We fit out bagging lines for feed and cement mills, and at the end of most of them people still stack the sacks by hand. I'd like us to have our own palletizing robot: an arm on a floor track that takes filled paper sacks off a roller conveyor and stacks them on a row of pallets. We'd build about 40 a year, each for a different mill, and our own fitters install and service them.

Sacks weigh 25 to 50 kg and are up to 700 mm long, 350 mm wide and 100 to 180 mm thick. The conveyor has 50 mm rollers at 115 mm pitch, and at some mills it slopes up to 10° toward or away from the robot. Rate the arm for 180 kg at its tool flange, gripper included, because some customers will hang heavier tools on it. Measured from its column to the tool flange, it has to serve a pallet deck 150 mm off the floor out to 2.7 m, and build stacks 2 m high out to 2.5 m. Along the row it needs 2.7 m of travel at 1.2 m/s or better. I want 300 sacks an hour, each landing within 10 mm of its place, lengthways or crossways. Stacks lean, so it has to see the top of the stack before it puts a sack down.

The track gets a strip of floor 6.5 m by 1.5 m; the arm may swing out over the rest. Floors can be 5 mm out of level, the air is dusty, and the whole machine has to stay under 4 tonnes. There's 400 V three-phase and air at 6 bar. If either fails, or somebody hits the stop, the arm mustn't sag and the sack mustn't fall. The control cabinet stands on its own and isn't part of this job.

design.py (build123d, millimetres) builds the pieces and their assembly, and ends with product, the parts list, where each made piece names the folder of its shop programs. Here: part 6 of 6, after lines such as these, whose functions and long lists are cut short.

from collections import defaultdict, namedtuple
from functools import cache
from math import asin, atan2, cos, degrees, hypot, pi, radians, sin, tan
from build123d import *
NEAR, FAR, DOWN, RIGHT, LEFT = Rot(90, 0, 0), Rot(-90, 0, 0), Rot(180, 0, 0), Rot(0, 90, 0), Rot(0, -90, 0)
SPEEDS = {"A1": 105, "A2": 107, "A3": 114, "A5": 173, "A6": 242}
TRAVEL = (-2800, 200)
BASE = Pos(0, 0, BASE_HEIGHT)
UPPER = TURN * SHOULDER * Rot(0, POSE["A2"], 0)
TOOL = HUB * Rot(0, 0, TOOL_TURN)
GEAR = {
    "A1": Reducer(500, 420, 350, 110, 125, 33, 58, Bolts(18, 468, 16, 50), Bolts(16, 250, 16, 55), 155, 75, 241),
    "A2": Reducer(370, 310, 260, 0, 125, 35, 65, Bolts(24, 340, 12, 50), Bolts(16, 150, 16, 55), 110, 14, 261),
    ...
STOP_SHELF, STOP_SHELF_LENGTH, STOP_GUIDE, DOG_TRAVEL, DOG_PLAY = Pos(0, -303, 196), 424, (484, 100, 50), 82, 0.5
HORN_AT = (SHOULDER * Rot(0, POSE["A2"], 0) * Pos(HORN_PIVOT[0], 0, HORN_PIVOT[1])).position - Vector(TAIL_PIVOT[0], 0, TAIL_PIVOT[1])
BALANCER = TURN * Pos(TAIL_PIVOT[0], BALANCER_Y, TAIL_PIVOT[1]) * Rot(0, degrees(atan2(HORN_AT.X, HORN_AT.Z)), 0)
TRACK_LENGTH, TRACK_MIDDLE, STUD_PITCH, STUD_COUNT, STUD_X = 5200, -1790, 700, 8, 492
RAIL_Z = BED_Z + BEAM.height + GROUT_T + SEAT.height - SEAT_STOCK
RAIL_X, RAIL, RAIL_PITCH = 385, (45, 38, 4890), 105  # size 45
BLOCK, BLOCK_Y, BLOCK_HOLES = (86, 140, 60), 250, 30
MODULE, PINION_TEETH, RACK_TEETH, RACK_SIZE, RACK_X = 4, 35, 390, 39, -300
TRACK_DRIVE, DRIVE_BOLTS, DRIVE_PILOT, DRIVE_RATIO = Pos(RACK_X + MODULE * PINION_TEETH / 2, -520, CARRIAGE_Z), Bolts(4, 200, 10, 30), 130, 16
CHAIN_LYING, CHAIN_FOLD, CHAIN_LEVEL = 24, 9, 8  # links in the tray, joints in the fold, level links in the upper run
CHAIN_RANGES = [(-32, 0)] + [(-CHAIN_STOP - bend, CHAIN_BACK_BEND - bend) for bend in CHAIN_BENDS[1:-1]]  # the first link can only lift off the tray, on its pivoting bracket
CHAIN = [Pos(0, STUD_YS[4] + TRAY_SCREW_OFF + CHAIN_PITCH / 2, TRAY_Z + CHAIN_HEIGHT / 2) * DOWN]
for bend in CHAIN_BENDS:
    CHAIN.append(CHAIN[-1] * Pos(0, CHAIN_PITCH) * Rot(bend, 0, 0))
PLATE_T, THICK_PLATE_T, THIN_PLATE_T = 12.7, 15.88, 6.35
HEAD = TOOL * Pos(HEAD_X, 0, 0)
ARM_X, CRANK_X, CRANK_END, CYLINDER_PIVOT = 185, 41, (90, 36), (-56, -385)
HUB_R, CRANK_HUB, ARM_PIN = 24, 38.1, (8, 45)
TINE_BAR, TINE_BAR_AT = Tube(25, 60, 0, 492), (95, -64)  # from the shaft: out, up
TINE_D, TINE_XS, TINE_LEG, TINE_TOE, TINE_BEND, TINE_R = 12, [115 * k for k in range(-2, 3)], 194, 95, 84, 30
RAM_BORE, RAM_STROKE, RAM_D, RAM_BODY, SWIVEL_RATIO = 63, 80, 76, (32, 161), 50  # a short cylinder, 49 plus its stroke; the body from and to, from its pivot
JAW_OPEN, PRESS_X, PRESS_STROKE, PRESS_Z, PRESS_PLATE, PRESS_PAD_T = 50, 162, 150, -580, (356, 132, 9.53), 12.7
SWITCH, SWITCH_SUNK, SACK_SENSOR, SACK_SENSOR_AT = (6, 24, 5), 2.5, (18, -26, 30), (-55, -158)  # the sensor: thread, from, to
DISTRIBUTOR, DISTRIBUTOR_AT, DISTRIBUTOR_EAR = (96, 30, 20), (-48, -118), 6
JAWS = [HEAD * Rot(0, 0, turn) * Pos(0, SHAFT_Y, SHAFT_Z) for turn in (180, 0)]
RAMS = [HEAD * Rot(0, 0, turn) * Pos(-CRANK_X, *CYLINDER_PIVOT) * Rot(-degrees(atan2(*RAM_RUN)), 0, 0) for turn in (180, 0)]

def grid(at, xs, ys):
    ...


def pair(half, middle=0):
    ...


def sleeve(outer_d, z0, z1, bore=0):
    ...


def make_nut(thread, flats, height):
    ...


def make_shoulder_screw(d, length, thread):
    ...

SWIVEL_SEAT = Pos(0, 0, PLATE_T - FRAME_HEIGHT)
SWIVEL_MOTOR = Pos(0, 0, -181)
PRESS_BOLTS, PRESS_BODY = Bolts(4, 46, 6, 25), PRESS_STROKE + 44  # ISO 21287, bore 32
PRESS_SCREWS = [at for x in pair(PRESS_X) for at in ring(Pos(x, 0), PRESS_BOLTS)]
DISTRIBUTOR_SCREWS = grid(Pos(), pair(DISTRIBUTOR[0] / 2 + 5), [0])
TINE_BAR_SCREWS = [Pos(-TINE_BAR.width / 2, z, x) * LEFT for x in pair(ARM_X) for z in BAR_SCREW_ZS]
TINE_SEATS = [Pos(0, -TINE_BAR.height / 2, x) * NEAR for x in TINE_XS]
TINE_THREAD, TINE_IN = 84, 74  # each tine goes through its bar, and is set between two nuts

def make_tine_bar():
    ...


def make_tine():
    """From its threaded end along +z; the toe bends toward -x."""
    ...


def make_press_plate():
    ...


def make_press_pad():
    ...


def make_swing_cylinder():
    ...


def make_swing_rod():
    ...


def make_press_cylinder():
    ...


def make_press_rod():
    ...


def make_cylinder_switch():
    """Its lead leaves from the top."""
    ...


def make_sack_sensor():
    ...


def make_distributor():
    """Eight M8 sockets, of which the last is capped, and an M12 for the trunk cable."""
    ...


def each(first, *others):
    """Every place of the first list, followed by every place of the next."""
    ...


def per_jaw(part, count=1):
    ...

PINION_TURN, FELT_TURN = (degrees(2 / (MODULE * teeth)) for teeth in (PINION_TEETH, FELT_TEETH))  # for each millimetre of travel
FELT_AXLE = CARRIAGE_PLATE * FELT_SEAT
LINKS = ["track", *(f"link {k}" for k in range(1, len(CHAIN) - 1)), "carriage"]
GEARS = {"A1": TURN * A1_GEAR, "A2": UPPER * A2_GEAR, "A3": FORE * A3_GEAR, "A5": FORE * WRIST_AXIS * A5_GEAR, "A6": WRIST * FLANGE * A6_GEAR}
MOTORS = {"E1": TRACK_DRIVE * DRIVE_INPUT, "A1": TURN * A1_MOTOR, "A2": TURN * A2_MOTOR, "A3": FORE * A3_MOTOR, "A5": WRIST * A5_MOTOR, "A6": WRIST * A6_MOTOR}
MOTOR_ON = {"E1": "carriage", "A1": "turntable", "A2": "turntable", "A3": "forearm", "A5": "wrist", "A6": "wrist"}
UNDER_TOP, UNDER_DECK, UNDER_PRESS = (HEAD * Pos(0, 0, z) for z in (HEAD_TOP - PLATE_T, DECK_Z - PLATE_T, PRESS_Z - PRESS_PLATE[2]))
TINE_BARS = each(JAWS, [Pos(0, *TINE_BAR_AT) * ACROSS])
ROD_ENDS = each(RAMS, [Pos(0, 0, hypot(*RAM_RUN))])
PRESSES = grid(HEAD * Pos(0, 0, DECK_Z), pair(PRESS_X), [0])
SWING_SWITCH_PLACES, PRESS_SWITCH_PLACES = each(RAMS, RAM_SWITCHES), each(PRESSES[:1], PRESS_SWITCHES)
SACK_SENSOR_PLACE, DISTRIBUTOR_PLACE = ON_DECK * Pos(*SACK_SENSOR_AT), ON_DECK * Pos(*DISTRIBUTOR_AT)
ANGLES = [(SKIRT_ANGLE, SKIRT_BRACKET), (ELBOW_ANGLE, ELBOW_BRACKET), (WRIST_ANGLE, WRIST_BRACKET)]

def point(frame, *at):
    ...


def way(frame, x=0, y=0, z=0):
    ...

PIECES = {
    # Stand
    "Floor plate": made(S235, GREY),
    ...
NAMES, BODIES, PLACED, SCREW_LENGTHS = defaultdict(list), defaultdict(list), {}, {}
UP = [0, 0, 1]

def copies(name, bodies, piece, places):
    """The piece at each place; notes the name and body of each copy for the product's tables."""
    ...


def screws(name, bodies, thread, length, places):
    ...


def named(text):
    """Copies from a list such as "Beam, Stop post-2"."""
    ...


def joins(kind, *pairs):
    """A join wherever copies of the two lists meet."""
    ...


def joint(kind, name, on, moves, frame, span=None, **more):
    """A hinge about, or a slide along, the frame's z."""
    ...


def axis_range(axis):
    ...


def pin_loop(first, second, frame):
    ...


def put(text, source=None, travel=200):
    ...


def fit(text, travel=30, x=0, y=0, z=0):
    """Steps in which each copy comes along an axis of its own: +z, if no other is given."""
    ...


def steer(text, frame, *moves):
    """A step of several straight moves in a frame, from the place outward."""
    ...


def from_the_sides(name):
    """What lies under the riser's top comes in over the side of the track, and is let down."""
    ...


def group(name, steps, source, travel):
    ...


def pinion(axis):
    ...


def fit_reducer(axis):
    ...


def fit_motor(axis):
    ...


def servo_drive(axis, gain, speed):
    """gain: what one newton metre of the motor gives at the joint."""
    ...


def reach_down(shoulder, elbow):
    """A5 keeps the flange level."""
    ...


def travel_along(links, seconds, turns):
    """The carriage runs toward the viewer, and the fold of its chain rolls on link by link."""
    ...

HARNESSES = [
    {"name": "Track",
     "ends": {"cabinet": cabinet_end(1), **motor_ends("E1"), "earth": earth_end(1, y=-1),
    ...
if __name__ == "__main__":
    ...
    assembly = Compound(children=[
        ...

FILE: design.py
        *copies("Spring pin", per_jaw("jaw", 2), sleeve(ARM_PIN[0], *pair(ARM_PIN[1] / 2), 5), each(JAWS, [Pos(x, 0) for x in pair(ARM_X)])),  # Spring pin
        *copies("Tine bar", per_jaw("jaw"), make_tine_bar(), TINE_BARS),  # Tine bar
        *screws("Bar screw", per_jaw("jaw", 4), 6, 35, each(TINE_BARS, TINE_BAR_SCREWS)),  # Bar screw
        *copies("Tine", per_jaw("jaw", 5), make_tine(), each(TINE_BARS, TINE_SEATS, [Pos(0, 0, -TINE_IN)])),  # Tine
        *copies("Tine nut", per_jaw("jaw", 5), make_nut(TINE_D, 18, 6), each(TINE_BARS, TINE_SEATS)),  # Tine nut
        *copies("Tine top nut", per_jaw("jaw", 5), make_nut(TINE_D, 18, 10.8), each(TINE_BARS, TINE_SEATS, [Pos(0, 0, -TINE_BAR.height) * DOWN])),  # Tine top nut
        *copies("Swing cylinder", per_jaw("cylinder"), make_swing_cylinder(), RAMS),  # Swing cylinder
        *copies("Swing rod", per_jaw("rod"), make_swing_rod(), ROD_ENDS),  # Swing rod
        *copies("Clevis screw", per_jaw("cylinder") + per_jaw("rod"), make_shoulder_screw(10, 21.5, 8), each(RAMS + ROD_ENDS, [Pos(15, 0) * RIGHT])),  # Clevis screw
        *copies("Press cylinder", "head", make_press_cylinder(), PRESSES),  # Press cylinder
        *copies("Press rod", "press", make_press_rod(), PRESSES),  # Press rod
        *screws("Press cylinder screw", "head", *PRESS_BOLTS[2:], each([UNDER_DECK * DOWN], PRESS_SCREWS)),  # Press cylinder screw
        *copies("Press plate", "press", make_press_plate(), [UNDER_PRESS]),  # Press plate
        *copies("Press pad", "press", make_press_pad(), [UNDER_PRESS * DOWN]),  # Press pad
        *screws("Press plate screw", "press", 8, 20, grid(UNDER_PRESS * DOWN, pair(PRESS_X), [0])),  # Press plate screw
        *copies("Swing switch", per_jaw("cylinder", 2), make_cylinder_switch(), SWING_SWITCH_PLACES),  # Swing switch
        *copies("Press switch", "head", make_cylinder_switch(), PRESS_SWITCH_PLACES),  # Press switch
        *copies("Sack sensor", "head", make_sack_sensor(), [SACK_SENSOR_PLACE]),  # Sack sensor
        *copies("Sensor nut", "head", make_nut(SACK_SENSOR[0], 24, 4), each([SACK_SENSOR_PLACE], [Pos(), Pos(0, 0, -PLATE_T) * DOWN])),  # Sensor nut
        *copies("Sensor distributor", "head", make_distributor(), [DISTRIBUTOR_PLACE]),  # Sensor distributor
        *screws("Distributor screw", "head", 4, 16, each([DISTRIBUTOR_PLACE * Pos(0, 0, DISTRIBUTOR_EAR)], DISTRIBUTOR_SCREWS)),  # Distributor screw
    ])

    JOINS = joins("weld", ("Stand post", "Floor plate, Stand brace, Stand rail, Stand tie-1, Stand tie-2, Stand tie-3, Stand tie-4"), ("Stand rail", "Stand tie, Stand cap, Stud pad"),
                  ("Beam, Left beam", "Sleeper, Cross tube, Beam cap"), ("Cross tube", "Sleeper, Stop post"), ("Chain tray", "Cable hood"),
                  ("Riser face, Riser side", "Carriage plate, Riser top"), ("Riser face", "Riser side, Chain shelf, Shelf gusset"), ("Chain shelf", "Shelf gusset"),
                  ("Stud pad", "Levelling stud"), ("Carriage plate", "Striker, Jack block"), ("Box body", "Box deck, Seal frame"), ("Box deck", "Seal frame"), ("Manifold", "Balancer barrel"),
                  ("Frame rail", "Frame post, Frame strut, Frame tie, Flange plate, Swivel plate, Valve deck, Camera plate, Clamp pad"),
                  ("Frame tie", "Flange plate, Swivel plate"), ("Frame post", "Camera plate, Clamp pad"))
    JOINS += joins("press", ("Riser top", "Base pin, Flatted pin"), ("Rack seat", "Rack pin"), ("Flange plate", "Tool pin, Centring ring"),
                   ("Turntable", "A1 tube seal"), ("Wrist housing", "A6 tube seal"), ("Manifold", "Rod bush, Rod seal, Rod wiper, Bellows"),
                   ("Frame rail", "Tube plug"), ("Tine shaft", "Spring pin"), ("Track gearbox output", "Track pinion"))
    JOINS += joins("glue", ("Press plate", "Press pad"), ("Seal frame", "Box seal"), ("Grout", "Beam, Left beam, Rail seat, Rack seat"))

    JOINTS = [
        joint("slide", "E1", "track", "carriage", Pos(RAIL_X, 0, RAIL_Z) * FAR, TRAVEL),
        joint("hinge", "A1", "carriage", "turntable", GEARS["A1"], axis_range("A1")),
        joint("hinge", "A2", "turntable", "upper arm", GEARS["A2"] * DOWN, axis_range("A2")),
        joint("hinge", "A3", "upper arm", "forearm", GEARS["A3"], axis_range("A3")),
        joint("hinge", "A5", "forearm", "wrist", GEARS["A5"] * DOWN, axis_range("A5")),
        joint("hinge", "A6", "wrist", "frame", GEARS["A6"], axis_range("A6")),
        joint("hinge", "swivel", "frame", "head", HEAD * SWIVEL_SEAT, pair(90)),
        joint("slide", "press", "head", "press", PRESSES[0] * DOWN, (0, PRESS_STROKE)),
        joint("hinge", "track pinion", "carriage", "track pinion", TRACK_DRIVE),
        joint("hinge", "felt pinion", "carriage", "felt pinion", FELT_AXLE),
        joint("slide", "trailing stop", "carriage", "trailing stop", BASE * STOP_SHELF * RIGHT, pair(DOG_TRAVEL)),  # it slides freely; from A1 = 156 on, either way, the turntable's knob pushes it along
        joint("hinge", "swivel rotor", "frame", "swivel rotor", HEAD * SWIVEL_MOTOR),
        joint("hinge", "balancer pivot", "turntable", "balancer", BALANCER * FAR, pair(20)),
        joint("slide", "balancer stroke", "balancer", "balancer rod", BALANCER, (-4, 205)),
        *(joint("hinge", f"{axis} rotor", MOTOR_ON[axis], f"{axis} rotor", at) for axis, at in MOTORS.items()),
        *(joint("slide", rod, cylinder, rod, at, (-RAM_STROKE, 0)) for cylinder, rod, at in zip(per_jaw("cylinder"), per_jaw("rod"), RAMS)),
        *(joint("hinge", cylinder, "head", cylinder, at * RIGHT, pair(15)) for cylinder, at in zip(per_jaw("cylinder"), RAMS)),
        *(joint("hinge", jaw, "head", jaw, at * RIGHT, (0, JAW_OPEN)) for jaw, at in zip(per_jaw("jaw"), JAWS)),
        *(joint("hinge", f"chain {k}", LINKS[k - 1], LINKS[k], CHAIN[k] * RIGHT, span, limp=True) for k, span in enumerate(CHAIN_RANGES, 1)),
    ]

    STAND = (put("Floor plate") + put("Stand post", UP) + put("Stand brace", UP, 300) + put("Stand rail", UP) + put("Stand tie", [0, 1, 0]) + fit("Stand cap")
             + fit("Floor anchor"))
    BLOCK_STEPS = [step for text, y in zip(("Guide block-1, Guide block-3", "Guide block-2, Guide block-4"), pair(BLOCK_Y))
                   for step in steer(text, Pos(), (0, TRACK_MIDDLE + (RAIL[2] + BLOCK[1]) / 2 + 10 - y, 0), (0, 0, 200))]
    BED = (put("Sleeper") + put("Beam, Left beam", UP) + put("Cross tube", UP) + put("Stop post", UP) + fit("Beam cap") + fit("Track buffer, Buffer nut", 190)
           + put("Rail seat, Rack seat", UP) + fit("Seat jack screw", 40) + fit("Seat screw, Guide rail, Rail screw") + [{"put": named("Grout"), "in_place": "poured"}]
           + fit("Rack, Rack screw") + fit("Rack pin, Notch stud-1", 70) + BLOCK_STEPS
           + group("tray", put("Chain tray") + put("Cable hood", UP), UP, 200) + put("Tray end", UP) + fit("Tray screw, Earth screw-3")
           + group("feet", put("Stud pad") + fit("Levelling stud") + fit("Jack nut", 130), [0, 0, -1], 120) + fit("Lock nut", 90))
    CARRIAGE_STEPS = (put("Carriage plate") + put("Riser face", UP) + put("Riser side", UP, 300) + put("Riser top", UP) + put("Shelf gusset", [0, -1, 0]) + put("Chain shelf", [0, -1, 0])
                      + put("Striker, Jack block", [0, 0, -1]) + fit("Base pin, Flatted pin") + fit("Drive plate", z=-1) + fit("Drive plate washer, Drive plate screw")
                      + group("jack screws", put("Jack screw") + fit("Jack screw nut", 40, z=-1), [1, 0, 0], 40) + steer("Lubricator", Pos(), (0, 0, 15), (0, 120, 0))
                      + put("Felt axle, Felt pinion", [0, 0, -1], 30) + steer("Track gearbox, Track gearbox output", Pos(), (0, 0, 25), (-12, 0, 0), (0, 0, 120))
                      + fit("Drive screw") + fit("Track pinion", 60, z=-1) + fit("Pinion washer, Pinion screw") + fit_motor("E1"))
    BASE_STEPS = put("Base") + fit("Tall notch stud") + fit("Stop dog", 85) + group("stop guide", put("Stop guide") + fit("Crash element", 20), UP, 110) + fit("Stop guide screw")
    COLUMN = put("Turntable") + fit("A1 tube seal", 140) + fit_reducer("A1") + fit("Drain plug-1") + group("base", BASE_STEPS, [0, 0, -1], 150) + fit("A1 output screw")
    WRIST_STEPS = put("Wrist housing") + fit("A6 tube seal", 100) + fit_reducer("A6") + fit("Tool flange", z=-1) + fit("A6 output screw")
    WRIST_STEPS += fit("Gauge holder", y=1) + fit("Holder screw, Drain plug-2")
    BALANCER_STEPS = (put("Manifold") + fit("Balancer barrel", z=-1) + fit("Rod seal", 400) + fit("Rod bush", 400, z=-1) + fit("Rod wiper")
                      + group("piston", put("Balancer piston") + fit("Piston seal") + [{"put": named("Back-up ring, Guide ring"), "in_place": "wound"}]
                              + group("rod", put("Balancer rod") + fit("Piston O-ring", z=-1), way(BALANCER, z=1), 30), way(BALANCER, z=-1), 500)
                      + group("bottom", put("Balancer bottom") + fit("Bottom O-ring"), way(BALANCER, z=-1), 60) + fit("Bellows", 130)
                      + fit("Eye nut, Tail eye, Rod eye", 45, z=-1) + fit("Breather, Accumulator, Pressure gauge, Filling valve, Oil plug-10, Oil plug-11"))
    BOX = (group("box", put("Box body") + fit("Box deck", y=-1, travel=150) + fit("Seal frame-1", 100, y=-1) + fit("Seal frame-2", 100, y=-1)
                 + fit("Earth screw-2, Earth nut-2, Standoff, Resolver board, Board screw"), [0, -1, 0], 100)
           + fit("Entry plate-1") + fit("Grommet") + fit("Entry plate-2, Duct screw") + fit("Box seal", y=-1)
           + group("box cover", put("Box cover") + fit("Power socket, Socket screw, Socket nut, Data socket, Blank cap, Panel nut, Earth screw-1, Earth nut-1"), [0, -1, 0], 100) + fit("Box screw, Power plug, Data plug"))
    FRAME = (put("Frame rail-1, Frame rail-2") + put("Frame post, Frame strut", UP) + put("Frame rail-3, Frame rail-4", UP) + put("Frame tie-1, Frame tie-2", [0, 0, -1])
             + put("Frame tie-3, Frame tie-4", UP) + fit("Flange plate, Valve deck, Camera plate, Clamp pad") + fit("Swivel plate", z=-1) + fit("Tube plug, Centring ring, Tool pin"))
    JAW_STEPS = [step for k, jaw in enumerate(JAWS) for step in group(per_jaw("jaw")[k], [
        *put(f"Tine shaft-{k + 1}"), *fit(f"Shaft key-{k + 1}"), *fit(f"Crank-{k + 1}", 270), *fit(f"Set screw-{k + 5}"),
        *(step for n, side in ((2 * k + 1, -1), (2 * k + 2, 1)) for text in (f"Pillow block-{n}, Pillow ring-{n}", f"Swing arm-{n}") for step in put(text, way(jaw, x=side), 100)),
        *fit(", ".join(NAMES["Spring pin"][2 * k:2 * k + 2]), 50)], [0, 0, -1], 120)]
    HEAD_STEPS = (group("head top", put("Head plate") + put("Cylinder lug, Head cheek", [0, 0, -1]) + fit("Lug screw, " + ", ".join(NAMES["Cheek screw"][:4])), [0, 0, -1], 60) + fit("Head screw")
                  + [step for k, ram in enumerate(RAMS, 1) for step in [*put(f"Swing cylinder-{k}, Swing rod-{k}, Swing switch-{2 * k - 1}, Swing switch-{2 * k}", way(ram, z=1), 150),
                                                                        {"put": [f"Clevis screw-{k}"], "path": [[40 * v for v in way(ram, x=1)], [0, 100 * way(ram, x=-1)[0], 0]]}]]
                  + group("head deck", put("Head deck") + put("Press cylinder-1, Press rod-1, Press switch", UP) + put("Press cylinder-2, Press rod-2", UP)
                          + fit("Press cylinder screw, Sack sensor, Sensor nut, Sensor distributor, Distributor screw", 40), [0, 0, -1], 220)
                  + fit(", ".join(NAMES["Cheek screw"][4:])) + JAW_STEPS + fit(", ".join(["Pillow screw", *NAMES["Set screw"][:4], "Clevis screw-3, Clevis screw-4"]), 250)
                  + group("press", put("Press plate") + fit("Press pad"), [0, 0, -1], 100) + fit("Press plate screw")
                  + group("tine bars", put("Tine bar") + group("tines", put("Tine") + fit("Tine nut", 90, z=-1), [0, 0, -1], 90) + fit("Tine top nut"), [0, 0, -1], 80) + fit("Bar screw"))

    ORDER = (STAND + group("bed", BED, UP, 200) + group("carriage", CARRIAGE_STEPS, UP, 200) + from_the_sides("Block screw")
             + from_the_sides("Rail cover") + from_the_sides("Short rail cover") + fit("Cover screw", 15) + put("Chain end", UP, 60) + fit("Chain screw")
             + [{"put": named("Chain link, Chain pin"), "in_place": "threaded"}]  # clipped together link by link
             + group("column", COLUMN, UP, 100) + fit("Base washer") + fit("Base bolt", 95)
             + fit("Arm clamp-1, Arm clamp-2, Thin clamp-1") + fit_motor("A1")
             + group("upper arm", put("Upper arm") + fit("Elbow lug", x=1) + fit("Elbow lug screw, Notch stud-2, Notch stud-3")
                     + steer("Arm clamp-5", UPPER, (0, -16, 0), (140, -16, -44), (0, -200, 0)) + fit_reducer("A2"), way(GEARS["A2"], z=1), 220) + fit("A2 output screw", 200) + fit_motor("A2")
             + group("forearm", put("Forearm") + fit(", ".join(NAMES["Oil plug"][4:8]) + ", Axis buffer-3, Axis buffer-4, Notch stud-4") + fit(", ".join(NAMES["Buffer screw"][4:]))
                     + fit_reducer("A3") + fit_reducer("A5"), way(GEARS["A3"], z=1), 100) + fit("A3 output screw") + fit_motor("A3")
             + group("wrist", WRIST_STEPS, way(GEARS["A5"], z=-1), 100) + fit("A5 output screw", 45) + fit_motor("A5") + fit_motor("A6")
             + fit(", ".join(NAMES["Oil plug"][:4]) + ", Oil plug-9, Vent screw, Plug screw, Axis buffer-1, Axis buffer-2", 60)
             + fit(", ".join(NAMES["Buffer screw"][:4])) + fit("Zeroing cartridge-1", 70) + fit(", ".join(NAMES["Zeroing cartridge"][1:]), 240)
             + group("balancer", BALANCER_STEPS, way(UPPER, x=1.8, z=1), 400) + fit("Tail pin, Tail pin screw, Horn pin, Horn pin screw", 160)
             + fit("Skirt bracket, Elbow bracket, Wrist bracket", x=1) + fit("Foot clamp", x=-1) + fit("Bracket screw, Foot clamp screw")
             + group("frame", FRAME, [0, 0, -1], 60) + fit("Flange screw")
             + group("swivel drive", put("Swivel gearbox, Swivel output") + group("swivel motor", put("Swivel motor, Swivel rotor, Swivel brake") + fit("Swivel sun", z=-1) + fit("Sun screw"), UP, 70)
                     + fit("Swivel motor screw"), UP, 400)
             + fit("Swivel screw", 400)
             + fit("Camera, Camera screw, Valve block, Valve screw") + HEAD_STEPS + fit(", ".join(["Slanted clamp-2, Slanted clamp-3, Low clamp, Hose clamp", *NAMES["Thin clamp"][1:], *NAMES["Arm clamp"][2:4]]), 60)
             + [step for k, (at, _) in enumerate(ANGLES, 1) for step in steer(f"Clamp nut-{k}", at, (0, -10, 0), (300, 0, 0))]
             + steer("Clamp nut-4", TOOL, (0, 0, -80), (0, -400, 0)) + BOX + fit("Slanted clamp-1"))

    product = {
        "name": "Five-axis sack palletizing robot on a floor track",
        "yearly": 40,
        "pieces": {name: entry if "bought" in entry else {"folder": name.lower().replace(" ", "_"), **entry} for name, entry in PIECES.items()},
        "bodies": BODIES,
        "joins": JOINS,
        "joints": JOINTS,
        "loops": [pin_loop("balancer rod", "upper arm", BALANCER * Pos(0, 0, HORN_AT.length) * FAR), pin_loop(LINKS[-2], "carriage", CHAIN[-1] * RIGHT),
                  *(pin_loop(rod, jaw, at * RIGHT) for rod, jaw, at in zip(per_jaw("rod"), per_jaw("jaw"), ROD_ENDS))],
        "couples": [{"follows": "track pinion", "drive": "E1", "ratio": PINION_TURN, "between": ["Track pinion-1", "Rack-1"], "unit": True},
                    {"follows": "felt pinion", "drive": "E1", "ratio": FELT_TURN, "between": ["Felt pinion-1", "Rack-1"], "unit": True},
                    {"follows": "E1 rotor", "drive": "track pinion", "ratio": DRIVE_RATIO, "between": ["Track gearbox input-1", "Track gearbox output-1"], "unit": True},
                    {"follows": "swivel rotor", "drive": "swivel", "ratio": SWIVEL_RATIO, "between": ["Swivel sun-1", "Swivel output-1"], "unit": True},
                    *({"follows": f"{axis} rotor", "drive": axis, "ratio": gear.ratio, "unit": True,
                       "between": [pinion(axis), f"{axis} {'centre gear' if gear.bore else 'gear cover' if axis == 'A2' else 'crankshaft'}-1"]} for axis, gear in GEAR.items())],
        # At full reach the counterbalance takes 8.1 kN m off the drive of A2, which is left with 4 kN m at most either way
        "drives": [servo_drive("E1", DRIVE_RATIO * 2000 / (MODULE * PINION_TEETH), 1370), *(servo_drive(axis, gear.ratio, SPEEDS[axis]) for axis, gear in GEAR.items()),
                   {"joint": "swivel", "by": ["Swivel motor-1", "Swivel rotor-1"], "rated": 100, "peak": 250, "speed": 360, "brake": True},
                   {"joint": "press", "by": ["Press cylinder-1", "Press rod-1"], "rated": 960, "peak": 960, "speed": 300},  # both cylinders together
                   *({"joint": rod, "by": [f"Swing cylinder-{k}", f"Swing rod-{k}"], "rated": 1870, "peak": 1870, "speed": 300} for k, rod in enumerate(per_jaw("rod"), 1))],
        "tools": [{"on": "Tool flange-1", "at": point(TOOL), "payload_kg": 180}],  # the rating at the flange, of which frame and head already take 75 kg
        "carries": [{"on": named("Tine"), "newtons": 490}],  # a 50 kg sack
        "harnesses": HARNESSES,
        "order": ORDER,
        "show": [{"move": {**reach_down(22, -12), "near rod": -RAM_STROKE, "far rod": -RAM_STROKE}, "seconds": 1.1},
                 {"move": {"near rod": 0, "far rod": 0, "press": 110}, "seconds": 0.6},
                 {"move": reach_down(4, -30), "seconds": 0.9},
                 *travel_along(CHAIN_LEVEL, 1.8, {"A1": -30, "A6": 30, "swivel": 60}),
                 {"move": reach_down(34, -34), "seconds": 1},
                 {"move": {"near rod": -RAM_STROKE, "far rod": -RAM_STROKE, "press": 0}, "seconds": 0.6}],
        "spec": {"grams": 3300000,
                 "volts": 400, "loads": [{"in": "Balancer barrel-1", "bar": 250}]},
        "stands": False,
        "mounted": named("Floor plate, Floor anchor"),
    }
